**Background**

A university gait laboratory studies how springs that work alongside the drives save energy in assisted walking. It needs a tethered lower limb exoskeleton with powered hips and knees, passive ankles and parallel elasticity at the hips. Staff fit it to healthy volunteers and watch every session.

**Goals**

- Working peak of 49.4 N m at each powered joint in every stride, averaging at most 30 N m; 180 deg/s under load.
- Hip from 12 degrees back to 90 forward; knee from 5 to 105 degrees bent; ankle 12 degrees each way. Hard limits at hips and knees.
- Hip elasticity of at least 25 N m/rad over 35 degrees each way, and none while the wearer sits down.
- Hip to knee and knee to ankle each adjustable from 415 to 445 mm. The first wearer is 350 mm across the hips.
- Whole device at most 20 kg.

**Constraints**

- Each powered joint at most 120 mm deep, from its body side to its outermost rigid face, so that the arms swing past.
- 48 V supply, 260 W for each powered joint. Supply, controllers and emergency stop stand in a cabinet.
- After a power failure the wearer may sink slowly but not drop, and a helper must be able to free the hip elasticity by hand.
- The ankle's end of travel bears 80 N m.
- Dry indoor use, next to clothed skin. Empty, the device hangs from a hoist.
- One device a year, at most €35,000 in parts and shop work.
- The maker is an institute workshop with machine tools, sheet metal work, welding, printers, composites, plastics forming and sewing. Outside firms cast, forge, mould, cut gears, heat treat and wind springs to order.

**Design reasoning**

**What the joints must bear**

The stride sets 49.4 N m, but a wearer who stumbles draws all that a drive gives, so the structure follows the drive's peak. At the hip the springs' torque comes on top. The leg cuffs turn these torques into forces on the frame, and those forces also twist every link that stands beside the leg.

**A flat drive on each joint axis**

Torque grows roughly with rotor diameter squared times length. A frameless outrunner 90 mm across has a core 21 mm long. At half the diameter the core would need about 84 mm and the joint would grow from 108.5 to 171.5 mm, past the 120 allowed. So the motor is flat and sits on the joint axis, outside a size 20 strain wave gear.

The motor gives 0.99 N m at 4 A. Times 50, less a quarter lost in the gear, that is 37 N m; 7.9 A gives 73 N m. The working peak of 49.4 N m takes 5.3 A. The gear's high-torque type bears 44 N m on average, 73 repeatedly and 127 in a collision. A ratio of 80 would give more torque, but cut 212 deg/s to 132.

The gear's crossed roller bearing carries the leg. A cuff force of 513 N in the middle of the thigh, 89 mm from its plane, tilts it with 46 N m against 515 allowed.

All four drives share motor, gear, shaft and hub. The hub's pilot has 0.01 mm of play, because it centres the wave generator in the gear.

Left open, the rotors would turn beside the swinging arms. A fixed cap of printed polyamide covers each, with 1 mm of air round the rotor and vents too narrow for a finger. Three legs screw it to the mount. The hip's cap is slotted for the solenoid holder.

**Springs that let go for sitting**

A permanently coupled spring of 25 N m/rad would push back with 39 N m at 90 degrees, more than the 37 N m that a drive can hold. The springs therefore need a clutch.

A drum turns round the hip gear on a thin four-point bearing. A 2.5 mm wire rope, clamped at its top, runs down both sides to two tension springs on the thigh. At 5.5 N/mm each and 53 mm radius they give 2 x 5.5 x 53² = 30.9 N m/rad, or 21.6 N m at 40 degrees. Each is stretched 38 mm at rest and the rope travels 37, so neither end goes slack.

At the end of the springs' travel the clutch must hold the drive's 73 N m and whatever the wearer adds, so I lay it out for 98. A friction clutch with two faces at 63 mm radius and a coefficient of 0.3 would need about 2,600 N of clamping. A 4 mm pin in a ring of 48 holes needs only a small latching solenoid, which draws power just to switch. It locks every 7.5 degrees, and a light spring holds the pin against the disc until a hole comes round. At 98 N m the pin carries 1,560 N. A hardened bush guides the pin, and two dowels pass the force to the mount.

**Hard stops that suit either leg**

A dog on a fixed steel disc runs in a recess of the output ring and allows 120 degrees. Dowels clock both pieces. Each mount has one dowel hole for a left leg and one for a right, so the same pieces serve both sides; the fitter must pick the right hole. In the other a knee could bend backward, so the holes must be marked, which isn't in the model yet. An 8 mm pin in a slot of the drum ends the springs' travel at 40 degrees.

**Links beside the leg**

The pelvis is narrower than the hip drives, so the hip link cranks inward by 59 mm. Drive and springs together reach 73 + 21.6 = 95 N m, so the thigh cuff, 185 mm below the axis, pushes with 513 N. Taken at the cuff's mounting plate, that twists the crank to about 200 MPa. A force in the middle of the thigh, 67 mm further inward, makes that 236. Stainless steel 304, with a yield of about 210 MPa, would bend for good. The link is therefore milled from 7075 aluminium, 8 mm thick, which yields above 400 even in thick plate.

A block joins the link to the pelvic shell, screwed through it to a plate inside. With six rivets in that plate, the working peak with the springs on top would bring the worst rivet hole to 26 MPa, about the plastic's yield. A 7075 plate 124 mm high with 20 rivets brings it to 11, and to 15 when drive and springs peak together.

The thigh is a slotted aluminium profile, 40 x 16 mm, so that cuff and spring anchor clamp anywhere along it. The shank is a stainless strip with a 6 mm head, where the cuff twists it, and 4 mm below, where it may flex and be bent to the leg. A beech filler takes up the space behind it in the cuff carrier.

Smooth clamped joints could creep, so links and seats carry teeth of 2 mm pitch. The thigh moves 8 mm each way at the top and 14 at the bottom. The shank moves 8 at the knee, on teeth, and 12 at the ankle, on a smooth clamp whose grip is to be worked out.

**Making one a year**

At this volume and price no mould or die pays. Mounts, adapters, brackets and hubs are turned or milled from 6061 aluminium, hip links are milled from 7075, and shank links are laser cut, with teeth milled afterwards. The rotor caps are printed. Cost also decides the foot plates: laminated carbon would be lighter, but needs a lay-up for each foot, while 7075 plate is cut and tapered. It also leaves out output encoders; the joints count the motors' Hall steps from a stop.

The pelvic shell is polyethylene, formed hot over a model. The deeper cuffs would thin if drawn down, so they are cut flat from 4 mm polypropylene and wrapped hot. Steel sleeves carry the screws' clamping force through the plastic.

Gears, motors, bearings, solenoids, springs, ankle joints, shoes and strap fittings are bought.

**Leads past moving joints**

Motor and sensor leads leave each drive through a notch in its mount. Ties on the hip link's crank take their pull at the hip, and a screwed mount on the bracket at the knee. The knee's cables hang in loose loops past the hip. Five plugs sit on each hip link, no two alike; the left link has pin halves and the right socket halves, so nothing can be crossed.

**Putting it together and looking after it**

The adapter is screwed through the gear into the stop ring, then the mount goes on the gear, and hub, shaft and motor follow as one unit. At the hip the drum goes on the mount first. The drives join the thigh profile, then come springs and shank, and last the finished leg joins the pelvis. Each rotor cap goes on after the knee bracket or hip link beside it, which couldn't pass it.

The springs are hooked in by hand, each at the drum's stop where it is stretched by only 1 mm. The anchor is moved only with both off. The adapter covers are taped on and peel off.

**Check against the brief**

- Torque: met by calculation in the drives, 73 N m peak and, with open rotors, 37 average, for 49.4 and 30; the average under caps is to be tested. The holes in the pelvic shell bear 15 MPa when drive and springs peak together, against a yield of about 26, and are to be tested.
- Speed: 212 deg/s at rated torque. I estimate just under 200 at 49.4 N m; to be tested. Within about 15 degrees of a stop the controller holds it below the 180 asked; whether strides need more there is to be worked out.
- Travel: met. The stops stand at -17 and 103 degrees at the hip, for -12 and 90, and 0 and 120 at the knee, for 5 and 105; control ends 2 degrees short of each. The ankle has 15 each way, for 12.
- Elasticity: met, 30.9 N m/rad over 40 degrees each way, for 25 over 35, from the angle where the pin locks, as far as the hip's own stops allow; free with the pin out.
- Fit: met. Thigh 408 to 452 mm, shank 410 to 450, for 415 to 445, and 390 mm between the hip drives for hips of 350.
- Depth: met, 108.5 mm of 120 with the caps over the rotors.
- Mass: missed. I estimate 20.7 kg; pelvic blocks, shank heads, foot plates and springs cost the margin. Hip links in 7075 save 2 x 94 cm³ x 5.1 g/cm³ = 0.96 kg against steel, and the rotor caps add 0.13. Shank links, pelvic blocks and mounts must give the other 0.7 kg, and whatever hand levers add; where they can be thinned is to be worked out.
- Supply: met on average, 48 V x 4 A = 192 W of 260. The peak of 7.9 A could draw 379 W, so each controller must also cap the power; that isn't shown yet. The cabinet must also give 24 V for the solenoids and 5 V for the sensors.
- Power failure: missed, because a helper can't surely free the springs by hand. There is no holding brake; the cabinet shorts the motor phases through resistors, so the wearer sinks slowly, which is to be tested. A ring on the pin frees the springs by hand, but needs an estimated 120 N in mid-stride, 28 degrees from where the pin locked, and so about 170 N at 40 degrees. A hand lever of 3 to 1 must replace the ring and bring that to under 60 N; its pivot, its grip on the plunger and its room within the depth are to be worked out. A wearer who has sunk onto the drum's stop must first be lifted off it; whether a helper can do so is to be tested.
- Ankle load: met by calculation in the foot plate, about 215 MPa against 503. The bought joint isn't shown to bear it: its 20 x 5 mm bar reaches 240 MPa, about mild steel's yield, so its maker must confirm a stronger steel, and the joint is to be tested.
- Hoist: met, by an M8 eye bolt on each side, rated for 140 kg upright against 20.7 kg in all.
- Use next to clothing: to be tested on the wearer. Smooth covers close the drives on the body side. Dry indoor use is met: metals, plastics and beech need no further coat there.
- Cost: not costed. Shared drives, sheet metal foot plates and the absence of moulds serve it. Parts and shop hours must still be added up against the €35,000.

Weak spots remain. The hip link has about twice the yield that it would have in steel, but twists nearly three times as far; that twist, and fatigue from the load of every stride, there and in the springs' eyes, are to be worked out and tested, and strain must be measured before drive and springs may peak together. Whether the screw and rivet holes in the pelvic shell widen with use is to be tested too, and so is motor heat under the rotor caps. The stops have no buffer and rely on the controller's speed limit. A separate watch in the cabinet cuts the power when a joint outruns that limit. Whether it cuts soon enough to spare the gear, with a drive at full current, is to be tested on the empty frame. No joint lets the leg swing sideways; only shells and links flex.

The model that follows has neither the hand levers nor the thinner shank links, pelvic blocks and mounts yet. Both hold up its release to a wearer, and so do the unmarked dowel holes and the open sums and tests.

design.py (build123d, millimetres) builds the pieces and their assembly, and ends with product, the parts list, where each made piece names the folder of its shop programs. Part 1 of 4:

FILE: design.py
"""A tethered lower limb exoskeleton with four strain wave drives and clutched parallel springs at the hips.

Sizes are laid out for a wearer who faces +x; STANCE turns the whole to face +y. Pieces of a drive or a leg share the frame of
their drive: the origin lies on the joint axis in the gear's output face, z points away from the wearer and y up.
Both legs are built from the same pieces, turned half round; only their shells, foot plates and shoes are mirrored.
"""

import functools
import math
from collections import defaultdict

from build123d import *


# ---------------------------------------------------------------- skeleton
LINK, ANKLE_HEIGHT = 430, 108  # thigh and shank at their middle setting
THIGH_TRAVEL, SHANK_TRAVEL = 22, 20  # each way, to fit the wearer
THIGH_SET, SHANK_SET = 20, -20  # as set for this wearer
THIGH, SHANK = LINK + THIGH_SET, LINK + SHANK_SET
KNEE_HEIGHT = ANKLE_HEIGHT + SHANK
HIP_HEIGHT = KNEE_HEIGHT + THIGH
HALF_SPAN = 205  # from the middle plane to the gears' output faces
HIP_RANGE, KNEE_RANGE = (-17, 103), (0, 120)
ANKLE_SWING = 15  # each way
SWING_KNEE = 60  # bent so far in a step, the knee lifts the foot clear of the floor
DRUM_SWING = 40  # each way, against the springs
SIDES = {"left": 1, "right": -1}
STANCE = Rot(0, 0, 90)

# ---------------------------------------------------------------- holes and fits
CLEAR = {3: 3.4, 4: 4.5, 5: 5.5, 6: 6.6}
PITCH = {3: 0.5, 4: 0.7, 5: 0.8, 6: 1, 8: 1.25}
SINK = {3: 6.72, 4: 8.96, 5: 11.2}  # heads to ISO 10642
LEAD_IN = 0.5
PILOT_PLAY = 0.04
CENTRING_PLAY = 0.01  # of the two pilots that centre the wave generator in the gear
CHANNEL_PLAY = 0.2
TOOTH_PITCH, TOOTH_H, TOOTH_GAP = 2, 0.8, 0.2  # flanks at 45 degrees, each row milled in one set-up to 0.02 in pitch; the tips stay clear
TOOTH_RUN, SOCKET_TEETH_W = 6, 31  # a seat's teeth run on so far past its two screws
SLEEVES = {4: (4.3, 6), 5: (5.3, 8)}  # bore and outside; they take the screws' force through the plastic shells
SLEEVE_PLAY = 0.2

# ---------------------------------------------------------------- strain wave gear, size 20, hat type, ratio 50
RATIO = 50
# the high-torque type of this size bears 44 N m on average, 73 again and again, and 127 in a collision
RATED_TORQUE, PEAK_TORQUE = 37, 73  # 4 A and 7.9 A give 0.99 and 1.95 N m; times the ratio, less the quarter that the gear loses
GEAR_D, HAT_T, GEAR_RING_END = 90, 3, 20
SPLINE_D, SPLINE_START, SPLINE_END = 70, 21, 28.5
CUP_D, CUP_WALL = 50.8, 0.6
ROLLER_Z, ROLLER_SIZE = 9.5, 3.5
WAVE_START, WAVE_END = 13.4, 33.5
OUTPUT_PCD, OUTPUT_SCREWS = 84, 12
SPLINE_PCD, SPLINE_SCREWS, SPLINE_THREAD = 62, 16, 6
OUTPUT_SEAL, SPLINE_SEAL = (73, 1.5), (54, 0.8)  # O-rings, bore and cord
SEAL_SQUEEZE = 0.25

# ---------------------------------------------------------------- frameless outrunner, 260 W
MOTOR_D = 90
BOARD_Z, BOARD_T, BOARD_BORE = 57, 1.6, 56
COIL_Z, CORE_Z = (60, 87), (63, 84)
CORE_D, YOKE_D, TEETH, MAGNETS = 77, 54, 24, 22  # teeth and magnets
ROTOR_START, ROTOR_END, ROTOR_WALL, ROTOR_BORE = 61, 91, 3, 58
ROTOR_PCD, STATOR_PCD, POST_D, POST_THREAD = 68, 47, 6.5, 9
LEAD_ANGLE = 155  # where the leads leave the board

# ---------------------------------------------------------------- shaft, hub and rotor flange
BEARING_D = 28
FIXED_BORE, FIXED_Z, FIXED_W, FIXED_RING = 12, 44, 8, 17.1  # 6001
LOOSE_BORE, LOOSE_Z, LOOSE_W, LOOSE_RING = 15, 62, 7, 19.2  # 6902
FIXED_END, LOOSE_END = FIXED_Z + FIXED_W, LOOSE_Z + LOOSE_W
SEAT_GRIP = 0.01  # of the shaft in its bearings; with its h6 band that is k6
STUB_D, STUB_PLAY, SHAFT_START, SHAFT_END = 9, 0.02, 11, 88.5
KEY_W, KEY_L, KEY_SEAT, KEY_TOP = 3, 12, 1.8, 1.4  # DIN 6885
KEY_Z = (23.5, 77)
DISH_FLOOR, DISH_D, RECESS_D, RECESS_DEPTH = 85.5, 20, 41, 2
CLIP_T, CLIP_GROOVE = 1, 1.1  # DIN 471
SHAFT_GROOVES = ((8.6, WAVE_START - CLIP_GROOVE), (11.5, FIXED_Z - CLIP_GROOVE), (8.6, DISH_FLOOR))
BORE_CLIP_T, BORE_GROOVE, BORE_GROOVE_D = 1.2, 1.3, 29.4  # DIN 472
HUB_D, HUB_START, HUB_SEAT, HUB_FLOOR, HUB_RIM_D, HUB_RIB_D = 75, 39, 44, 47.5, 65, 25
TUBE_D, WELL_D, LOOSE_FLOAT = 38, 39.5, 0.5
FLANGE_D, DRIVE_END, NOSE_D, BOSS_D, BOSS_Z, PILOT_Z = 84, 95, 20, 30, 80.5, 89

# ---------------------------------------------------------------- mounts and hard stops
MOUNT_D, MOUNT_START, MOUNT_END, MOUNT_BORE, CHAMBER_D = 92, 25.5, 54, 52, 71
SPIGOT_D, DISC_SEAT, GEAR_SCREW_SEAT, HEAD_BORE = 73, 31.5, 35.5, 6
LUG_W, LUG_TOP, LUG_BACK, LUG_FACE, LUG_FILLET = 56, 71, 42, 48, 7.5
LUG_HOLES = [(-17, 63), (-8, 53), (8, 53), (17, 63)]
TONGUE_W = 50
NOTCH_W, NOTCH_Z = 22, 48
HUB_SCREW_Z, HUB_SCREW_SUNK = 49.5, 0.2
HUB_SCREWS = {"hip": (-30, 0, 30, 180, 210), "knee": (-150, -120, -90, -60, -30, 0, 30, 180)}
PAD_W, EAR_X, EAR_Z, EAR_THREAD = 48, 17.5, 48, 8
CAP_START, CAP_END, CAP_WALL, CAP_VENTS = 57, 98.5, 1.5, (70, 24, 4)  # the vents' pitch circle, number and width
CAP_SCREWS, CAP_SEAT_R, CAP_LEG_W, CAP_THREAD = (15, 195, 315), 48, 9, 5  # they stand between the hub screws
DISC_PCD, DISC_SCREWS, DISC_THREAD = 82, 6, 6
DISC_BORE = SPIGOT_D + CHANNEL_PLAY  # its countersunk screws centre it
RING_BORE, RING_LIP, RING_END, RING_FLOOR = 76, 18, 27.5, 24
DOG_ANGLE, DOG_TIP, STOP_PLAY = 20, 25, 0.2  # the dog passes 0.8 over the tips of the output screws
RECESS_ANGLE = KNEE_RANGE[1] - KNEE_RANGE[0] + DOG_ANGLE + STOP_PLAY
# A dowel in place of the top output screw lets the stop ring go on one way only, alike in all four drives. A second dowel clocks the
# stop disc; the mount has one hole for it in a right leg and one in a left, which is the mirror image
RING_CLOCK = -90
DOG_CLOCK = {"hip": RING_CLOCK + sum(HIP_RANGE) / 2, "knee": RING_CLOCK - sum(KNEE_RANGE) / 2}
DOWELS = {"Ring dowel": (3, 30), "Disc dowel": (4, 10), "Drum stop pin": (8, 16), "Holder dowel": (4, 10)}
DOWEL_PLAY, DISC_DOWEL_R, DISC_DOWEL_ANGLE, DISC_DOWEL_DEPTH = 0.2, 40.5, 45, 8

# ---------------------------------------------------------------- leg adapter and thigh profile
BAR_W, INNER, BAR_FACE, OUTER = 40, -10, 6, 10  # thigh profile and shank link lie in channels 40 wide, from INNER to BAR_FACE
ADAPTER_D, ADAPTER_BORE, ADAPTER_L, ADAPTER_TIP, ADAPTER_LIP = 94, 70, 116, 56, 1
BLOCK_CLEAR_R, BLOCK_FILLET, SOCKET_FLOOR, SOCKET_R, COVER_T, OUTPUT_SEAT = 60, 2, 64, 4.5, 1, -5.8
ADAPTER_SCREWS = (89, 109)
SOCKET_TRAVEL = 8  # a link moves so far each way in the adapter, and the rest of its travel at its lower end
SLOT_W, SLOT_LIP, SLOT_ROOM, SLOT_DEPTH, PROFILE_R = 8, 4.5, 20, 12.25, 3
SLOT_NUT = (13.5, 12, 4.5)

# ---------------------------------------------------------------- drum, clutch and springs
THIN_BORE, THIN_D, THIN_W = 88.9, 101.6, 6.35  # four-point bearing, 3.5 x 4 x 1/4 inch
THIN_END, THIN_SEAT = DISC_SEAT + THIN_W, THIN_BORE - 0.01  # the inner ring slides on
THIN_CLAMP = 0.2  # both seats are so much shorter than the bearing, whose width may be 0.13 under; the discs clamp its rings
DRUM_D, DRUM_BORE, DRUM_START, DRUM_FLANGE_Z, DRUM_END, DRUM_FLANGE_D = 106, 96, 3, 28, 35.5, 121
ROPE_D, GROOVE_W, GROOVE_DEPTH, GROOVE_LEAD, RELIEF_W = 2.5, 3, 1.4, 9, 4
ROPE_Z = 16.5  # under the clamp, from where the rope runs a quarter turn each way
ROPE_R = DRUM_D / 2
CLAMP_L, CLAMP_W, CLAMP_T, CLAMP_GROOVE = 16, 17, 5, (3, 0.6)  # seated, it flattens the rope from 2.5 to 2
RATCHET_D, RATCHET_END, RATCHET_PCD, RATCHET_HOLES, RATCHET_HOLE, RATCHET_MOUTH = 138, 41, 126, 48, 4.5, 5.5
# a pin in the hip's adapter runs in a slot in the drum's rim, and stops the hip at the end of the springs' travel while the clutch is in
DRUM_STOP_R, DRUM_SLOT_END = 51, 7.5
DRUM_PCD, DRUM_SCREWS = 110, 12
SOLENOID_W, SOLENOID_H, SOLENOID_Z, SOLENOID_WALL = 20, 22, (50, 85), 2.5
PIN_D, PIN_TIP, PIN_STROKE, PLUNGER_D, PLUNGER_END = 4, 42, 6, 8, 95
PIN_PLAY, PLUNGER_PLAY, POLE_BORE = 0.1, 0.3, 5  # the bush alone guides the pin, which passes the solenoid's poles freely
# at the drum's stop the pin carries the hip's whole torque, 1560 N at 98 N m. A hardened bush in the holder takes it, and two dowels pass it to the mount
BUSH_D, BUSH_L = 8, SOLENOID_Z[0] - LUG_BACK  # drill bush to DIN 179
HOLDER_DOWEL_X, HOLDER_DOWEL_Z, HOLDER_DOWEL_DEPTH, HOLDER_DOWEL_PLAY = 8, 47, 6, 0.1
PULL_RING_D, PULL_RING_WIRE, PULL_HOLE, PULL_Z = 22, 1.5, 2, 92.5  # a finger ring in the plunger's tail draws the pin without power
PIN_SWITCH, PIN_SWITCH_Z = (10, 3, 12), 76  # a Hall switch on the solenoid's frame reports the pin in or out
PIN_SPRING_D, PIN_SPRING_WIRE, PIN_SPRING_L = 6.2, 0.5, 12  # holds the released pin against the disc until a hole comes round
HOLDER_W, SOLENOID_SCREWS = 22, (60, 76)
HOLDER_FLOOR = RATCHET_PCD / 2 - SOLENOID_H / 2
SPRING_D, SPRING_WIRE, SPRING_COILS, SPRING_STRETCH = 26, 3.6, 28, 38
ROPE_TRAVEL = round(ROPE_R * math.radians(DRUM_SWING), 1)  # less than the stretch, so the rope stays taut in its groove
SPRING_BODY = SPRING_COILS * SPRING_WIRE + SPRING_STRETCH
COIL_R, EYE_R, CONE_ANGLE = (SPRING_D - SPRING_WIRE) / 2, 6, 450
LOWER_NECK, UPPER_NECK = 14, 9  # from the cone to the eye's centre; the longer neck keeps the cone out of the anchor's fork
LOWER_EYE_END, UPPER_EYE_END = 345, 300  # the lower eye is shut round its pin, and the upper one leaves a gap for the thimble
THIMBLE_R, THIMBLE_L, THIMBLE_WIRE, ROPE_CLIPS, ROPE_TAIL = 5, 17, 3.5, (22, 36), 44
ANCHOR_TOP, ANCHOR_H, ANCHOR_W, ANCHOR_Z = 258, 38, 88, (-4, 32)
VALLEY_W, VALLEY_Z, ANCHOR_SCREWS = 26, 12, (6, 19)
NICHE_W, NICHE_START, NICHE_Z = 58, 25, 24  # takes in the knee bracket at the shortest thigh
FORK_Z, FORK_X, FORK_DEPTH, FORK_R = (12.5, 27.5), 18, 22, 5.5
CLEVIS_D, CLEVIS_L, CLEVIS_X, CLEVIS_DROP, CLIP_WIRE = 6, 40, 34, 12, 1.4
# The springs go on and off by hand, one at a time, with the anchor screwed tight: at either stop of the drum one rope end hangs within 1 mm of its slack spring.
# Hook that one in, put the clutch in, swing the thigh to the drum's other stop (50 N at the knee), and hook in the second. The anchor is moved with both off.

# ---------------------------------------------------------------- knee bracket, carriers, shank and ankle
BRACKET_FLOOR, BRACKET_TOP, BRACKET_FACE, GUSSET_T, GUSSET_R = 79, 124, 55, 4, 7.5
BRACKET_SCREWS = (96, 116)
# at the longest setting each end of a link still covers the teeth of its seat, and the whole of its last slot nut
LINK_START = ADAPTER_SCREWS[0] - TOOTH_RUN - SOCKET_TRAVEL - 1
PROFILE_END = BRACKET_SCREWS[0] - TOOTH_RUN - (THIGH_TRAVEL - SOCKET_TRAVEL) - 1
PROFILE_L = LINK - LINK_START - PROFILE_END
THIGH_SLID, SHANK_SLID = (math.copysign(SOCKET_TRAVEL, setting) for setting in (THIGH_SET, SHANK_SET))  # in the adapters, as set
CARRIER_H, CARRIER_W, CARRIER_BACK, CARRIER_FLANGE, CARRIER_FACE = 64, 72, 49, 4, 12
CARRIER_SEAT = INNER - CHANNEL_PLAY  # the shell stands clear of the link
CARRIER_HOLES, CARRIER_SCREW_PITCH, BACKING_W, BACKING_T = (60, 44), 44, 70, 4
THIGH_CARRIER, SHANK_CARRIER = 185, 160  # below the joint above
SHANK_T, LINK_END = 4, 386
SHANK_HEAD_T, SHANK_HEAD_RUN, SHANK_STEP_R = 6, 4, 2  # the head runs on so far past the carrier
NUT_BLOCK, NUT_BLOCK_T = (82, 116), 10
ANKLE_CLAMP_TOP, ANKLE_CLAMP_H, ANKLE_CLAMP_W, ANKLE_CLAMP_CUT = 328, 72, 50, 14
ANKLE_SCREWS, SPACER_T, SPACER_H = (338, 366), 3, 50  # the spacer is a saddle that keys the ankle's bar in the clamp
ANKLE_BAR_W, ANKLE_BAR_T, ANKLE_HEAD_R, ANKLE_HEAD_T, PIVOT_D = 20, 5, 16, 14, 8
LINK_BACK, HEAD_BACK = BAR_FACE - SHANK_T, BAR_FACE - SHANK_HEAD_T
ANKLE_Z = LINK_BACK - SPACER_T - ANKLE_BAR_T / 2
DUCT_X, DUCT_D, DUCT_Y = 19, 12, (-2, 26)
STIRRUP_T, STIRRUP_W, STIRRUP_HEAD_R, STIRRUP_LEAN = 3, 40, 11, 6
STIRRUP_NECK, STIRRUP_CRANK = 19, 8  # cranked into the shoe below the ankle bone
STIRRUP_SOLE_L, STIRRUP_SOLE_Y, STIRRUP_SOLE_R = 90, (-22, 30), 8

# ---------------------------------------------------------------- hip links and pelvic blocks
HIP_LINK_T = 8
CRANK_START, CRANK, CRANK_ANGLE, BEND_R, LEAN = 83, 59, 48, 12, 2
UPPER_LEG, BLOCK_SCREWS, TOP_HOLE, TOP_HOLE_Y = 109, (25, 63), 5, 92
HIP_TRAVEL = 14  # each way: the 13 that the wearers need, in whole teeth
BLOCK_W, BLOCK_H, BLOCK_T, BLOCK_Y = 56, 70, 50, 44  # the blocks set the hips' spacing for this wearer
BLOCK_HOLES, BLOCK_THREAD, LINK_THREAD, BLOCK_POCKET = (42, 52), 12, 15, (48, (23, 55), 29)
PELVIC_PLATE_W, PELVIC_PLATE_T, PELVIC_PLATE_Y = 82, 2, (-34, 90)
PLATE_RIVETS, PLATE_RIVET_ROWS = (69, 12), 10  # so many that the shell's holes stay well below the plastic's yield
EYE_BOLT = (8, 13, 36, 20)  # DIN 580: thread, its length, eye outside and inside
PLUG_L, PLUG_H, PLUG_W = 32, 10, {"motor": 11, "sensor": 9.5, "solenoid": 6, "knee sensor": 12.5, "knee motor": 14}
PLUG_ROW = sum(PLUG_W.values())  # the hip link is notched to this width, so that the tie grips the row and can't slip
TIE_Y, TIE_W, TIE_T, TIE_NOTCH = 98, 3.6, 1.2, 6
CRANK_TIES, BUNDLE_W, BUNDLE_H = (14, 64), 34, 6.4  # along the crank; they take the pull of the leads off plugs and board
# the knee's plugs lean outward, so that their cables pass the anchor at the shortest thigh
TIE_MOUNT, TIE_MOUNT_AT, KNEE_PLUG_LEAN = (19, 6), (85, 28), 45

# ---------------------------------------------------------------- shells, on the inside of the wall
SHELL_T, CORNER_R = 4, 18
# span: the model's ends. middle: its axis, from the flat. rims: heading of the side view, then three points (along, height)
# opening: heading, width at the top and at the bottom. Heights count from the carrier's middle, or from the hip axis.
# sides, clockwise from the flat: heading, and reach from the axis at the lower and the upper end. corners: the radius after the flat and after each side
# rows: height, to the front, to the rear, half of the flat
SHELLS = {
    "thigh": dict(span=(-150, 55), middle=-67, corners=(28, 41, 60, 46, 42, 42, 54, 50, 55, 43, 31),
                  sides=[(40, 68, 84), (10, 64, 89), (-20, 59, 89), (-48, 55, 83), (-78, 50, 78), (-110, 53, 79), (-135, 56, 87), (-160, 60, 92), (-190, 65, 93), (-220, 68, 86)],
                  top=(90, (-170, 12), (-70, 40), (10, 46)), bottom=(180, (-110, -138), (0, -142), (110, -112)), opening=(-78, 46, 40)),
    "shank": dict(span=(-165, 90), middle=-54, corners=(12, 30, 25, 33, 31, 33, 38, 33, 54, 12),
                  sides=[(30, 51, 70), (0, 43, 60), (-30, 41, 63), (-58, 40, 63), (-90, 40, 64), (-120, 40, 65), (-150, 41, 68), (-180, 44, 68), (-210, 49, 72)],
                  top=(0, (-85, 30), (0, 80), (85, 84)), bottom=(0, (-85, -148), (0, -158), (85, -160)), opening=(-58, 30, 26)),
    "pelvic": dict(span=(50, 265), middle=0, rows=[(50, 112, 136, 42), (120, 106, 122, 42), (190, 101, 111, 42), (265, 97, 105, 42)],
                   top=(0, (-150, 250), (0, 240), (150, 240)), bottom=(0, (-150, 58), (0, 84), (150, 76)), opening=(0, 140, 146)),
}
FULLNESS = 0.6  # weight of the pelvic shell's conic quarters
STRAP_T, FOLD_R, TAB_L, TAB_RETURN, STRAP_LEAD = 2, 2, 24, 15, 6
HOOK_T = 1.5  # a strap is loop webbing; hook tape sewn under its tail fastens it to itself
LOOP_WIRE, LOOP_W, RIVET_D, RIVET_HOLE, RIVET_SUNK = 3, 11, 4, 4.2, 0.4
STRAP_W = {"pelvic": 40, "thigh": 38, "shank": 38}
# shell, height, heading of the tab's rivet and of the strap's, radius of the strap, tilt of the loop
CLOSURES = {
    "Upper pelvic strap": ("pelvic", 205, -54, 54, 134, 0), "Middle pelvic strap": ("pelvic", 159, 54, -54, 138, 0),
    "Lower pelvic strap": ("pelvic", 113, -52, 52, 128, 0),
    "Upper thigh strap": ("thigh", -15, -28, -142, 78, 0), "Lower thigh strap": ("thigh", -88, -24, -142, 69, 0),
    "Upper shank strap": ("shank", 25, -4, -140, 66, 0), "Lower shank strap": ("shank", -92, 0, -140, 52, 0),
}

# ---------------------------------------------------------------- foot
SHOE_Y, FOOTBED, FOOT_PLATE_T, UPPER_T = 149, 28, 6, 4
FOOT_TAPER_X, FOOT_TAPER = 50, 2  # ahead of the stirrup the plate thins at this angle, to 3 mm at the ball; it takes the insole's place
# along the shoe: medial edge, lateral edge, height of the upper
SHOE_ROWS = [(-70, -9, 9, 100), (-67, -23, 23, 114), (-58, -37, 37, 123), (-41, -48, 48, 128), (-14, -52, 54, 129), (18, -52, 54, 126), (50, -51, 54, 115),
             (83, -52, 54, 97), (116, -56, 55, 80), (149, -57, 53, 67), (178, -53, 45, 59), (201, -44, 32, 53), (216, -33, 18, 48), (224, -21, 4, 43), (227, -13, -4, 39)]
COLLAR = [(-76, 104), (-42, 90), (0, 73), (30, 83), (54, 120)]
SOLE_FLARE, TOE_SPRING, BALL_X, LACES, LACE_W = 6, 16, 130, (62, 79, 96, 113, 130, 147), 40
OVERLAY_T, TONGUE_END, EYESTAY_W = 1.2, 36, 13
HEEL_COUNTER, TOE_CAP = [(-80, 92), (-30, 58), (34, 26)], [(160, 26), (178, 43), (236, 45)]  # their upper edges, seen from the side
FLEX_GROOVES, FLEX_GROOVE, TOE_BUMPER = (-44, -16, 14, 118, 146, 172), (5, 9), (22, 42)  # width and height
FOOT_PLATE = [(-52, 0), (-38, 28), (0, 32), (55, 37), (120, 43), (162, 32), (182, -4), (160, -42), (116, -47), (55, -45), (0, -43), (-38, -31)]
STIRRUP_SCREWS = [(x, y) for x in (-35, 0, 35) for y in (-14, 14)]

BASE = (Align.CENTER, Align.CENTER, Align.MIN)
cache = functools.cache


# ================================================================ sketches and small geometry
def polar(r, angle, *z):
    return (r * math.cos(math.radians(angle)), r * math.sin(math.radians(angle)), *z)


def circle_of(pcd, count, start=0):
    return [polar(pcd / 2, start + 360 * k / count) for k in range(count)]


def grid_of(across, along, y=0):
    return [(i * across / 2, y + j * along / 2) for j in (-1, 1) for i in (-1, 1)]


def broken(points):
    """A turned outline as (radius, z), from corners (diameter, z) or (diameter, z, chamfer)."""
    corners, out = [Vector(p[0] / 2, p[1]) for p in points], []
    for k, point in enumerate(points):
        here, beside = corners[k], (corners[k - 1], corners[(k + 1) % len(points)])
        out += [here + (other - here).normalized() * point[2] for other in beside] if len(point) > 2 else [here]
    return [(p.X, p.Y) for p in out]


def half_section(points):
    with BuildSketch(Plane.XZ) as section:
        with BuildLine():
            Polyline(*broken(points), close=True)
        make_face()
    return section.sketch


def ring_section(bore, outside, start, end):
    return half_section([(bore, start), (outside, start), (outside, end), (bore, end)])


def outline(points, plane=Plane.XY):
    with BuildSketch(plane) as sketch:
        with BuildLine():
            Polyline(*points, close=True)
        make_face()
    return sketch.sketch


def discs(centres, d, plane):
    with BuildSketch(plane) as sketch:
        with Locations(*centres):
            Circle(d / 2)
    return sketch.sketch


def panel(x, y, plane, radius=0):
    """A rectangle between two x and two y."""
    with BuildSketch(plane) as sketch:
        with Locations((sum(x) / 2, sum(y) / 2)):
            size = abs(x[1] - x[0]), abs(y[1] - y[0])
            RectangleRounded(*size, radius) if radius else Rectangle(*size)
    return sketch.sketch


def sector(inner, outer, angle, z):
    with BuildSketch(Plane.XY.offset(z)) as sketch:
        with BuildLine():
            for r in (inner, outer):
                CenterArc((0, 0), r, -angle / 2, angle)
            for a in (-angle / 2, angle / 2):
                Line(polar(inner, a), polar(outer, a))
        make_face()
    return sketch.sketch


def level(z):
    return Plane.XY.offset(z)


def about(width):
    return (-width / 2, width / 2)


def radial(angle, r, z):
    """A place on a cylinder, with its z pointing outward."""
    return Location(Plane(polar(r, angle, z), x_dir=(0, 0, 1), z_dir=polar(1, angle, 0)))


def facing_down(x, y, z):
    return Location((x, y, z), (180, 0, 0))


def tap_depth(size, thread):
    """How deep the core drill goes under a blind thread."""
    return thread + 3 * PITCH[size]


def blind_thread(size, thread):
    """A tapped hole below z = 0, with its core hole and the drill's point."""
    core, depth = size - PITCH[size], tap_depth(size, thread)
    with BuildPart() as hole:
        revolve(half_section([(0, 0), (size, 0), (size, -thread), (core, -thread), (core, -depth), (0, -depth - 0.3 * core)]), Axis.Z)
    return hole.part


def blind_hole(d, depth):
    """A plain hole below z = 0, with the drill's point."""
    with BuildPart() as hole:
        revolve(half_section([(0, 0), (d, 0), (d, -depth), (0, -depth - 0.3 * d)]), Axis.Z)
    return hole.part


def tooth_places(screws, travel=0):
    """Middles of the teeth round two screws; a link has more grooves than its seat has teeth, by its travel each way."""
    first, last = min(screws) - TOOTH_RUN - travel, max(screws) + TOOTH_RUN + travel
    return [first + (k + 0.5) * TOOTH_PITCH for k in range(round((last - first) / TOOTH_PITCH))]


def serration(places, floor, height, plane=Plane.YZ):
    """Section of a row of teeth on a floor; a negative height points them down."""
    half, back = TOOTH_PITCH / 2, floor - math.copysign(1, height)
    flanks = [(-half, 0), (abs(height) - half, height), (half - abs(height), height), (half, 0)]
    points = list(dict.fromkeys((place + along, floor + rise) for place in sorted(places) for along, rise in flanks))
    return outline([*points, (points[-1][0], back), (points[0][0], back)], plane)


CHANNEL = about(BAR_W + CHANNEL_PLAY)
SEAT_FLOOR, GROOVE_H = BAR_FACE + TOOTH_GAP, TOOTH_H + TOOTH_GAP  # a link's grooves count from the floor of its seat
ADAPTER_HOLES, BRACKET_HOLES = [(0, -y) for y in ADAPTER_SCREWS], [(0, y) for y in BRACKET_SCREWS]
ADAPTER_TEETH, BRACKET_TEETH = [-y for y in tooth_places(ADAPTER_SCREWS)], tooth_places(BRACKET_SCREWS)

# ================================================================ the drive's own pieces
SHAFT_SECTION = [(0, SHAFT_START), (STUB_D - STUB_PLAY, SHAFT_START, 0.4), (STUB_D - STUB_PLAY, WAVE_END), (FIXED_BORE + SEAT_GRIP, WAVE_END, 0.4),
                 (FIXED_BORE + SEAT_GRIP, FIXED_END), (LOOSE_BORE + SEAT_GRIP, FIXED_END, 0.3), (LOOSE_BORE + SEAT_GRIP, LOOSE_END, LEAD_IN),
                 (STUB_D - STUB_PLAY, LOOSE_END), (STUB_D - STUB_PLAY, SHAFT_END, 0.4), (0, SHAFT_END)]
HUB_SECTION = [(BEARING_D, HUB_START, LEAD_IN), (TUBE_D - PILOT_PLAY, HUB_START, LEAD_IN), (TUBE_D - PILOT_PLAY, HUB_SEAT), (HUB_D - CENTRING_PLAY, HUB_SEAT, LEAD_IN),
               (HUB_D - CENTRING_PLAY, MOUNT_END, LEAD_IN), (TUBE_D - PILOT_PLAY, MOUNT_END), (TUBE_D - PILOT_PLAY, LOOSE_END, LEAD_IN), (BEARING_D, LOOSE_END, LEAD_IN),
               (BEARING_D, LOOSE_Z - LOOSE_FLOAT), (HUB_RIB_D, LOOSE_Z - LOOSE_FLOAT), (HUB_RIB_D, FIXED_END), (BEARING_D, FIXED_END)]
FLANGE_SECTION = [(STUB_D, LOOSE_END, LEAD_IN), (NOSE_D, LOOSE_END, 0.8), (NOSE_D, BOSS_Z, 1), (BOSS_D, BOSS_Z, 1), (BOSS_D, PILOT_Z, 1), (ROTOR_BORE - PILOT_PLAY, PILOT_Z, LEAD_IN),
                  (ROTOR_BORE - PILOT_PLAY, ROTOR_END), (FLANGE_D, ROTOR_END), (FLANGE_D, DRIVE_END, 1), (RECESS_D, DRIVE_END, LEAD_IN), (RECESS_D, DRIVE_END - RECESS_DEPTH, 1),
                  (DISH_D, DRIVE_END - RECESS_DEPTH, 1), (DISH_D, DISH_FLOOR), (STUB_D, DISH_FLOOR)]
RING_SECTION = [(GEAR_D + PILOT_PLAY, RING_LIP, 0.3), (MOUNT_D, RING_LIP), (MOUNT_D, RING_END), (RING_BORE, RING_END), (RING_BORE, GEAR_RING_END), (GEAR_D + PILOT_PLAY, GEAR_RING_END)]
DISC_SECTION = [(DISC_BORE, SPLINE_END), (MOUNT_D, SPLINE_END), (MOUNT_D, DISC_SEAT), (DISC_BORE, DISC_SEAT, LEAD_IN)]
DRUM_FACE = DRUM_END - THIN_CLAMP
DRUM_SECTION = [(DRUM_BORE, DRUM_START, 1.5), (DRUM_D, DRUM_START, LEAD_IN), (DRUM_D, DRUM_FLANGE_Z), (DRUM_FLANGE_D, DRUM_FLANGE_Z, LEAD_IN), (DRUM_FLANGE_D, DRUM_FACE),
                (THIN_D, DRUM_FACE, LEAD_IN), (THIN_D, DISC_SEAT), (DRUM_BORE, DISC_SEAT)]
RATCHET_SECTION = [(THIN_D + PILOT_PLAY, DRUM_END, LEAD_IN), (RATCHET_D, DRUM_END, LEAD_IN), (RATCHET_D, RATCHET_END, LEAD_IN), (DRUM_BORE, RATCHET_END), (DRUM_BORE, THIN_END), (THIN_D + PILOT_PLAY, THIN_END)]
STATOR_HOLES = circle_of(STATOR_PCD, 3, 90)
ROTOR_HOLES = circle_of(ROTOR_PCD, 3, 90)
HUB_HOLES = sorted({a % 360 for angles in HUB_SCREWS.values() for a in angles})
DISC_START = 180 / DISC_SCREWS  # the dog stands between two screws
RING_DOWEL, *RING_HOLES = circle_of(OUTPUT_PCD, OUTPUT_SCREWS, 180)  # in the ring, whose recess lies opposite the dowel
OUTPUT_DOWEL, *OUTPUT_HOLES = circle_of(OUTPUT_PCD, OUTPUT_SCREWS, RING_CLOCK + 180)
ADAPTER_DOWELS = {"Ring dowel": OUTPUT_DOWEL, "Drum stop pin": (0, -DRUM_STOP_R)}  # at the knees the second hole stays empty
DISC_DOWEL = polar(DISC_DOWEL_R, DISC_DOWEL_ANGLE)
HOLDER_DOWELS = [(x, -MOUNT_D / 2, HOLDER_DOWEL_Z) for x in (-HOLDER_DOWEL_X, HOLDER_DOWEL_X)]
MOUNT_FACE = {"hip": DISC_SEAT + THIN_CLAMP, "knee": DISC_SEAT}


def mirrored_angle(angle, side):
    return 180 - angle if side == "left" else angle


def mount_section(joint):
    face = MOUNT_FACE[joint]
    seat = [(THIN_SEAT, face, LEAD_IN), (THIN_SEAT, THIN_END), (MOUNT_D, THIN_END)] if joint == "hip" else [(MOUNT_D, face)]
    return [(SPLINE_D, MOUNT_START, 0.3), (SPIGOT_D - PILOT_PLAY, MOUNT_START, 0.3), (SPIGOT_D - PILOT_PLAY, face), *seat, (MOUNT_D, MOUNT_END),
            (HUB_D, MOUNT_END, LEAD_IN), (HUB_D, HUB_SEAT), (CHAMBER_D, HUB_SEAT), (CHAMBER_D, HUB_START), (MOUNT_BORE, HUB_START, LEAD_IN), (MOUNT_BORE, SPLINE_END),
            (SPLINE_D, SPLINE_END)]


def dowel_holes(joint):
    return [polar(DISC_DOWEL_R, mirrored_angle(DOG_CLOCK[joint], side) + DISC_DOWEL_ANGLE) for side in SIDES]


def disc_holes(joint):
    """The hip mount takes its stop disc in either of two places, one for each leg."""
    starts = {(mirrored_angle(DOG_CLOCK[joint], side) + DISC_START) % (360 / DISC_SCREWS) for side in SIDES}
    return [p for start in sorted(starts) for p in circle_of(DISC_PCD, DISC_SCREWS, start)]


def mount_outline(joint, top, z):
    with BuildSketch(level(z)) as sketch:
        Circle(MOUNT_D / 2)
        with Locations((0, top / 2)):
            Rectangle(LUG_W, top)
        if joint == "hip":
            with Locations((0, -MOUNT_D / 4)):
                Rectangle(PAD_W, MOUNT_D / 2)
        fillet(sketch.vertices().filter_by(lambda v: abs(math.hypot(v.X, v.Y) - MOUNT_D / 2) < 0.01 and 1 < abs(v.X) < LUG_W / 2 + 1), LUG_FILLET)
    return sketch.sketch


def make_mount(joint):
    with BuildPart() as mount:
        extrude(mount_outline(joint, MOUNT_D / 2, LUG_BACK), MOUNT_END - LUG_BACK)
        extrude(panel(about(LUG_W), (MOUNT_D / 2, LUG_TOP), level(LUG_BACK)), LUG_FACE - LUG_BACK)
        extrude(discs([(0, 0)], MOUNT_D - 2, level(LUG_BACK)), MOUNT_END - LUG_BACK, mode=Mode.SUBTRACT)
        revolve(half_section(mount_section(joint)), Axis.Z)
        extrude(panel((HUB_D / 2 - 5, MOUNT_D), about(NOTCH_W), level(NOTCH_Z).rotated((0, 0, LEAD_ANGLE))), MOUNT_END - NOTCH_Z, mode=Mode.SUBTRACT)
        extrude(discs(LUG_HOLES, 5, level(LUG_BACK)), LUG_FACE - LUG_BACK, mode=Mode.SUBTRACT)
        with Locations(level(HUB_START)), Locations(*circle_of(SPLINE_PCD, SPLINE_SCREWS)):
            CounterBoreHole(CLEAR[3] / 2, HEAD_BORE / 2, HUB_START - GEAR_SCREW_SEAT, HUB_START - SPLINE_END)
        with Locations(*[facing_down(*p, MOUNT_FACE[joint]) for p in disc_holes(joint)]):
            add(blind_thread(3, DISC_THREAD), mode=Mode.SUBTRACT)
        with Locations(*[facing_down(*p, MOUNT_FACE[joint]) for p in dowel_holes(joint)]):
            add(blind_hole(DOWELS["Disc dowel"][0], DISC_DOWEL_DEPTH), mode=Mode.SUBTRACT)
        with Locations(*[radial(a, MOUNT_D / 2, HUB_SCREW_Z) for a in HUB_SCREWS[joint]]):
            CounterSinkHole(CLEAR[3] / 2, SINK[3] / 2 + HUB_SCREW_SUNK, (MOUNT_D - HUB_D) / 2 + 1, 90)
        with Locations(*[radial(a, MOUNT_D / 2, HUB_SCREW_Z) for a in CAP_SCREWS]):
            add(blind_thread(3, CAP_THREAD), mode=Mode.SUBTRACT)
        if joint == "hip":
            with Locations(*[Location((x, -MOUNT_D / 2, EAR_Z), (90, 0, 0)) for x in (-EAR_X, EAR_X)]):
                add(blind_thread(4, EAR_THREAD), mode=Mode.SUBTRACT)
            with Locations(*[Location(p, (90, 0, 0)) for p in HOLDER_DOWELS]):
                add(blind_hole(DOWELS["Holder dowel"][0], HOLDER_DOWEL_DEPTH), mode=Mode.SUBTRACT)
    return mount.part


def make_bearing_hub():
    with BuildPart() as hub:
        revolve(half_section(HUB_SECTION), Axis.Z)
        revolve(ring_section(WELL_D, HUB_RIM_D, HUB_FLOOR, MOUNT_END), Axis.Z, mode=Mode.SUBTRACT)
        revolve(ring_section(BEARING_D - 1, BORE_GROOVE_D, FIXED_Z - BORE_GROOVE, FIXED_Z), Axis.Z, mode=Mode.SUBTRACT)
        extrude(discs(STATOR_HOLES, CLEAR[3], level(HUB_SEAT)), HUB_FLOOR - HUB_SEAT, mode=Mode.SUBTRACT)
        for angle in HUB_HOLES:
            extrude(discs([(0, 0)], 3, Plane(radial(angle, HUB_RIM_D / 2 - 1, HUB_SCREW_Z))), HUB_D / 2, mode=Mode.SUBTRACT)
    return hub.part


def key_outline(z, x):
    with BuildSketch(Plane.YZ.offset(x)) as sketch:
        with Locations((0, z)):
            SlotOverall(KEY_L, KEY_W, rotation=90)
    return sketch.sketch


def make_motor_shaft():
    with BuildPart() as shaft:
        revolve(half_section(SHAFT_SECTION), Axis.Z)
        for d, z in SHAFT_GROOVES:
            revolve(ring_section(d, LOOSE_BORE, z, z + CLIP_GROOVE), Axis.Z, mode=Mode.SUBTRACT)
        for z in KEY_Z:
            extrude(key_outline(z, STUB_D / 2 - KEY_SEAT), KEY_W, mode=Mode.SUBTRACT)
    return shaft.part


def make_rotor_flange():
    with BuildPart() as flange:
        revolve(half_section(FLANGE_SECTION), Axis.Z)
        extrude(panel((0, STUB_D / 2 + KEY_TOP), about(KEY_W), level(LOOSE_END)), DISH_FLOOR - LOOSE_END, mode=Mode.SUBTRACT)
        extrude(discs(ROTOR_HOLES, 3, level(ROTOR_END)), DRIVE_END - ROTOR_END, mode=Mode.SUBTRACT)
    return flange.part


def make_rotor_cap(joint):
    """Stands still round the rotor, on three legs; at the hip it is slotted for the solenoid holder."""
    pcd, count, vent = CAP_VENTS
    with BuildPart() as cap:
        extrude(discs([(0, 0)], MOUNT_D + 2 * CAP_WALL, level(CAP_START)), CAP_END - CAP_START)
        for angle in CAP_SCREWS:
            leg = Plane(radial(angle, MOUNT_D / 2 - 1, HUB_SCREW_Z))
            extrude(panel((-CAP_LEG_W / 2, CAP_START + 3 - HUB_SCREW_Z), about(CAP_LEG_W), leg), CAP_SEAT_R - MOUNT_D / 2 + 1)
            extrude(discs([(0, 0)], CLEAR[3], leg), CAP_LEG_W, mode=Mode.SUBTRACT)
        extrude(discs([(0, 0)], MOUNT_D, level(LUG_BACK)), CAP_END - CAP_WALL - LUG_BACK, mode=Mode.SUBTRACT)
        extrude(discs(circle_of(pcd, count), vent, level(CAP_END - CAP_WALL)), CAP_WALL, mode=Mode.SUBTRACT)
        if joint == "hip":
            extrude(panel(about(HOLDER_W + 3), (LUG_BACK, SOLENOID_Z[1] + 1), Plane.XZ.offset(HUB_D / 2)), HUB_D / 2, mode=Mode.SUBTRACT)
    return cap.part


def make_stop_ring():
    with BuildPart() as ring:
        revolve(half_section(RING_SECTION), Axis.Z)
        extrude(sector(RING_BORE / 2 - 1, MOUNT_D / 2 + 1, RECESS_ANGLE, RING_FLOOR), RING_END - RING_FLOOR, mode=Mode.SUBTRACT)
        extrude(discs(RING_HOLES, 3, level(GEAR_RING_END)), RING_END - GEAR_RING_END, mode=Mode.SUBTRACT)
        extrude(discs([RING_DOWEL], DOWELS["Ring dowel"][0] + DOWEL_PLAY, level(GEAR_RING_END)), RING_END - GEAR_RING_END, mode=Mode.SUBTRACT)
    return ring.part


def make_stop_disc():
    """Carries the fixed dog; at the hip it also clamps the drum bearing's inner ring."""
    with BuildPart() as disc:
        revolve(half_section(DISC_SECTION), Axis.Z)
        extrude(sector(DISC_BORE / 2, MOUNT_D / 2, DOG_ANGLE, DOG_TIP), SPLINE_END - DOG_TIP)
        with Locations(*[facing_down(*p, SPLINE_END) for p in circle_of(DISC_PCD, DISC_SCREWS, DISC_START)]):
            CounterSinkHole(CLEAR[3] / 2, SINK[3] / 2, DISC_SEAT - SPLINE_END, 90)
        extrude(discs([DISC_DOWEL], DOWELS["Disc dowel"][0] + DOWEL_PLAY, level(SPLINE_END)), DISC_SEAT - SPLINE_END, mode=Mode.SUBTRACT)
    return disc.part


def adapter_outline(z):
    """A circle that tapers to the socket."""
    corner = Vector(ADAPTER_TIP / 2, -ADAPTER_L)
    angle = math.degrees(math.atan2(corner.Y, corner.X) + math.acos(ADAPTER_D / 2 / corner.length))
    with BuildSketch(level(z)) as sketch:
        with BuildLine():
            rim = CenterArc((0, 0), ADAPTER_D / 2, angle, 180 - 2 * angle)
            Polyline(rim @ 0, corner, (-corner.X, corner.Y), rim @ 1)
        make_face()
    return sketch.sketch


def make_leg_adapter():
    with BuildPart() as adapter:
        extrude(adapter_outline(INNER), OUTER - INNER)
        with BuildSketch(Plane.XZ) as room:
            add(panel((0, BLOCK_CLEAR_R), (ADAPTER_LIP, 2 * OUTER), Plane.XY))
            fillet(room.vertices().group_by(Axis.Y)[0].sort_by(Axis.X)[-1], BLOCK_FILLET)
        revolve(axis=Axis.Z, mode=Mode.SUBTRACT)
        revolve(half_section([(0, INNER), (ADAPTER_BORE, INNER), (ADAPTER_BORE, 0), (GEAR_D + PILOT_PLAY, 0), (GEAR_D + PILOT_PLAY, ADAPTER_LIP), (0, ADAPTER_LIP)]), Axis.Z, mode=Mode.SUBTRACT)
        extrude(panel(about(2 * ADAPTER_D), (-SOCKET_FLOOR, ADAPTER_D), level(INNER)), COVER_T, mode=Mode.SUBTRACT)
        extrude(panel(CHANNEL, (-SOCKET_FLOOR + 2, -2 * ADAPTER_L), level(INNER), SOCKET_R), SEAT_FLOOR - INNER, mode=Mode.SUBTRACT)
        extrude(serration(ADAPTER_TEETH, SEAT_FLOOR, -TOOTH_H), SOCKET_TEETH_W / 2, both=True)
        with Locations(*[facing_down(*p, INNER) for p in OUTPUT_HOLES]):
            CounterBoreHole(CLEAR[3] / 2, HEAD_BORE / 2, OUTPUT_SEAT - INNER, -INNER)
        for dowel, centre in ADAPTER_DOWELS.items():
            extrude(discs([centre], DOWELS[dowel][0], level(INNER)), ADAPTER_LIP - INNER, mode=Mode.SUBTRACT)
        extrude(discs(ADAPTER_HOLES, CLEAR[5], level(INNER)), OUTER - INNER, mode=Mode.SUBTRACT)
    return adapter.part


def make_adapter_cover():
    """Keeps the gear's grease in and the output screws off the wearer; double-sided tape holds it, so that it peels off."""
    with BuildPart() as cover:
        extrude(adapter_outline(INNER), COVER_T)
        split(bisect_by=Plane.XZ.offset(SOCKET_FLOOR - CHANNEL_PLAY), keep=Keep.BOTTOM)
    return cover.part


# ================================================================ spring and clutch
CLAMP_SCREWS = (ROPE_Z - GROOVE_LEAD / 2, ROPE_Z + GROOVE_LEAD / 2)
DRUM_HOLES = circle_of(DRUM_PCD, DRUM_SCREWS)
GROOVE_D = DRUM_D - 2 * GROOVE_DEPTH
DRUM_SLOT = 2 * DRUM_SWING + STOP_PLAY


def groove_turn():
    """One left-hand turn of the rope groove, from the top of the drum."""
    with BuildPart() as turn:
        with BuildLine():
            path = Helix(GROOVE_LEAD, GROOVE_LEAD, DRUM_D / 2, lefthand=True)
        sweep(panel((GROOVE_D / 2, DRUM_D / 2 + 1), about(GROOVE_W), Plane.XZ), path, is_frenet=True)
    return Rot(0, 0, 90) * turn.part


def make_cable_drum():
    with BuildPart() as drum:
        revolve(half_section(DRUM_SECTION), Axis.Z)
        split(bisect_by=level(DRUM_FLANGE_Z - RELIEF_W), keep=Keep.BOTTOM)
        for k in (-2, -1, 0, 1):
            with Locations((0, 0, ROPE_Z + k * GROOVE_LEAD)):
                add(groove_turn(), mode=Mode.SUBTRACT)
        revolve(half_section([(DRUM_BORE, DRUM_FLANGE_Z - RELIEF_W), (GROOVE_D - 0.4, DRUM_FLANGE_Z - RELIEF_W), (GROOVE_D - 0.4, DRUM_FLANGE_Z), *DRUM_SECTION[3:]]), Axis.Z)
        with BuildSketch(level(DRUM_START)):
            SlotArc(CenterArc((0, 0), DRUM_STOP_R, -90 - DRUM_SLOT / 2, DRUM_SLOT, mode=Mode.PRIVATE), DOWELS["Drum stop pin"][0])
        extrude(amount=DRUM_SLOT_END - DRUM_START, dir=(0, 0, 1), mode=Mode.SUBTRACT)
        extrude(discs(DRUM_HOLES, 3, level(DRUM_FLANGE_Z)), DRUM_FACE - DRUM_FLANGE_Z, mode=Mode.SUBTRACT)
        extrude(discs([(0, z) for z in CLAMP_SCREWS], 3, Plane.XZ), -DRUM_D, mode=Mode.SUBTRACT)
    return drum.part


def make_ratchet_disc():
    with BuildPart() as disc:
        revolve(half_section(RATCHET_SECTION), Axis.Z)
        with Locations(level(RATCHET_END)):
            with PolarLocations(RATCHET_PCD / 2, RATCHET_HOLES):
                CounterSinkHole(RATCHET_HOLE / 2, RATCHET_MOUTH / 2, RATCHET_END - DRUM_END, 90)
            with Locations(*DRUM_HOLES):
                CounterSinkHole(CLEAR[3] / 2, SINK[3] / 2, RATCHET_END - DRUM_END, 90)
    return disc.part

def make_rope_clamp():
    with BuildPart() as clamp:
        extrude(panel(about(CLAMP_W), about(CLAMP_L), level(0), 2), CLAMP_T)
        extrude(panel(about(CLAMP_GROOVE[0]), about(CLAMP_L), level(0)), CLAMP_GROOVE[1], mode=Mode.SUBTRACT)
        extrude(discs([(z - ROPE_Z, 0) for z in CLAMP_SCREWS], CLEAR[3], level(0)), CLAMP_T, mode=Mode.SUBTRACT)
    return clamp.part


def make_solenoid_holder():
    top, plate = Plane.XZ.offset(MOUNT_D / 2), HOLDER_FLOOR - MOUNT_D / 2
    with BuildPart() as holder:
        extrude(panel(about(HOLDER_W), (LUG_BACK, SOLENOID_Z[1]), top), plate)
        extrude(panel(about(PAD_W), (LUG_BACK, MOUNT_END), top), plate)
        fillet(holder.edges().filter_by(Axis.Y).filter_by(lambda e: abs(e.center().Z - MOUNT_END) < 0.01 and abs(e.center().X) < HOLDER_W / 2 + 1), 3.5)
        extrude(panel(about(HOLDER_W), (LUG_BACK, SOLENOID_Z[0]), top), plate + SOLENOID_H)
        extrude(discs([(0, -RATCHET_PCD / 2)], BUSH_D, level(LUG_BACK)), BUSH_L, mode=Mode.SUBTRACT)
        with Locations(*[Location(p, (-90, 0, 0)) for p in HOLDER_DOWELS]):
            add(blind_hole(DOWELS["Holder dowel"][0] + HOLDER_DOWEL_PLAY, HOLDER_DOWEL_DEPTH), mode=Mode.SUBTRACT)
        extrude(discs([(-EAR_X, EAR_Z), (EAR_X, EAR_Z)], CLEAR[4], top), plate, mode=Mode.SUBTRACT)
        with Locations(*[Location((0, -MOUNT_D / 2, z), (-90, 0, 0)) for z in SOLENOID_SCREWS]):
            CounterSinkHole(CLEAR[3] / 2, SINK[3] / 2, plate, 90)
    return holder.part


CLEVIS_Y = -ANCHOR_TOP - CLEVIS_DROP


def make_spring_anchor():
    span = (-ANCHOR_TOP, -ANCHOR_TOP - ANCHOR_H)
    with BuildPart() as anchor:
        extrude(panel(about(ANCHOR_W), span, level(ANCHOR_Z[0])), ANCHOR_Z[1] - ANCHOR_Z[0])
        extrude(panel(CHANNEL, span, level(ANCHOR_Z[0])), BAR_FACE - ANCHOR_Z[0], mode=Mode.SUBTRACT)
        extrude(panel(about(VALLEY_W), span, level(VALLEY_Z)), ANCHOR_Z[1], mode=Mode.SUBTRACT)
        extrude(panel(about(NICHE_W), (span[0] - NICHE_START, span[1] - ANCHOR_H), level(ANCHOR_Z[0]), FORK_R), NICHE_Z - ANCHOR_Z[0], mode=Mode.SUBTRACT)
        for s in (-1, 1):
            extrude(panel((s * FORK_X, s * ANCHOR_W), FORK_Z, Plane.XZ.offset(ANCHOR_TOP), FORK_R), FORK_DEPTH, mode=Mode.SUBTRACT)
        extrude(discs([(-CLEVIS_X, CLEVIS_Y), (CLEVIS_X, CLEVIS_Y)], CLEVIS_D + 0.2, level(ANCHOR_Z[0])), ANCHOR_Z[1] - ANCHOR_Z[0], mode=Mode.SUBTRACT)
        extrude(discs([(0, -ANCHOR_TOP - y) for y in ANCHOR_SCREWS], CLEAR[5], level(BAR_FACE)), VALLEY_Z - BAR_FACE, mode=Mode.SUBTRACT)
    return anchor.part


# ================================================================ links
def profile_section():
    """Slotted profile 40 x 16, slot 8."""
    lip, floor = BAR_FACE - SLOT_LIP, BAR_FACE - SLOT_DEPTH
    half = [(SLOT_W / 2, BAR_FACE), (SLOT_W / 2, lip), (SLOT_ROOM / 2, lip), (SLOT_ROOM / 2, lip - 3.5), (SLOT_W / 2 + 1.5, floor)]
    with BuildSketch() as section:
        add(panel(about(BAR_W), (INNER, BAR_FACE), Plane.XY, PROFILE_R))
        add(outline(half + [(-x, y) for x, y in half[::-1]]), mode=Mode.SUBTRACT)
        fillet(section.vertices().filter_by(lambda v: abs(v.X) < SLOT_ROOM / 2 + 0.1), 0.6)
    return section.sketch


# along the profile, from its upper end
PROFILE_GROOVES = ([y - LINK_START for y in tooth_places(ADAPTER_SCREWS, SOCKET_TRAVEL)],
                   [LINK - LINK_START - y for y in tooth_places(BRACKET_SCREWS, THIGH_TRAVEL - SOCKET_TRAVEL)])


def make_thigh_profile():
    with BuildPart() as profile:
        extrude(profile_section(), PROFILE_L, dir=(0, 0, 1))
        for grooves in PROFILE_GROOVES:
            extrude(serration(grooves, SEAT_FLOOR, -GROOVE_H, Plane.ZY), BAR_W, both=True, mode=Mode.SUBTRACT)
    return profile.part


def make_knee_bracket():
    side = [(LUG_TOP, INNER), (BRACKET_TOP, INNER), (BRACKET_TOP, OUTER), (BRACKET_FLOOR, BRACKET_FACE), (MOUNT_D / 2 + CHANNEL_PLAY, BRACKET_FACE),
            (MOUNT_D / 2 + CHANNEL_PLAY, LUG_FACE), (LUG_TOP, LUG_FACE)]
    with BuildPart() as bracket:
        extrude(outline(side, Plane.YZ), TONGUE_W / 2, both=True)
        extrude(panel(CHANNEL, (LUG_TOP, BRACKET_TOP), level(INNER)), SEAT_FLOOR - INNER, mode=Mode.SUBTRACT)
        extrude(serration(BRACKET_TEETH, SEAT_FLOOR, -TOOTH_H), SOCKET_TEETH_W / 2, both=True)
        extrude(panel(about(TONGUE_W - 2 * GUSSET_T), (BRACKET_FLOOR, 2 * BRACKET_TOP), level(OUTER), GUSSET_R), BRACKET_FACE, mode=Mode.SUBTRACT)
        extrude(discs(BRACKET_HOLES, CLEAR[5], level(INNER)), OUTER - INNER, mode=Mode.SUBTRACT)
        extrude(discs([TIE_MOUNT_AT], 3, Plane.YZ), TONGUE_W / 2, both=True, mode=Mode.SUBTRACT)
        with Locations(level(BRACKET_FACE)), Locations(*LUG_HOLES):
            CounterSinkHole(CLEAR[5] / 2, SINK[5] / 2, BRACKET_FACE - LUG_FACE, 90)
    return bracket.part


SHELL_HOLES = grid_of(*CARRIER_HOLES)
CARRIER_SCREWS = [(0, y) for y in about(CARRIER_SCREW_PITCH)]


def make_shell_carrier():
    """Its two screws draw the link onto the floor of its channel, metal to metal."""
    with BuildPart() as carrier:
        extrude(panel(about(CARRIER_W), about(CARRIER_H), level(CARRIER_SEAT)), CARRIER_FLANGE)
        extrude(panel(about(CARRIER_BACK), about(CARRIER_H), level(CARRIER_SEAT)), CARRIER_FACE - CARRIER_SEAT)
        extrude(panel(CHANNEL, about(CARRIER_H), level(CARRIER_SEAT)), BAR_FACE - CARRIER_SEAT, mode=Mode.SUBTRACT)
        extrude(discs(SHELL_HOLES, CLEAR[4], level(CARRIER_SEAT)), CARRIER_FLANGE, mode=Mode.SUBTRACT)
        with Locations(level(CARRIER_FACE)), Locations(*CARRIER_SCREWS):
            CounterSinkHole(CLEAR[5] / 2, SINK[5] / 2, CARRIER_FACE - BAR_FACE, 90)
    return carrier.part


def make_backing_plate():
    with BuildPart() as plate:
        extrude(panel(about(BACKING_W), about(CARRIER_H - 4), level(0), 4), BACKING_T)
        extrude(discs(SHELL_HOLES, 4, level(0)), BACKING_T, mode=Mode.SUBTRACT)
    return plate.part


def make_carrier_filler():
    # fills the carrier's channel behind the thin shank link
    with BuildPart() as filler:
        extrude(panel(about(BAR_W), about(CARRIER_H), level(INNER)), HEAD_BACK - INNER)
        extrude(discs(CARRIER_SCREWS, CLEAR[5], level(INNER)), HEAD_BACK - INNER, mode=Mode.SUBTRACT)
    return filler.part


def make_nut_block():
    with BuildPart() as block:
        extrude(panel(about(BAR_W - 1), [-y for y in NUT_BLOCK], level(HEAD_BACK - NUT_BLOCK_T), 3), NUT_BLOCK_T)
        extrude(discs(ADAPTER_HOLES, 5, level(HEAD_BACK - NUT_BLOCK_T)), NUT_BLOCK_T, mode=Mode.SUBTRACT)
    return block.part
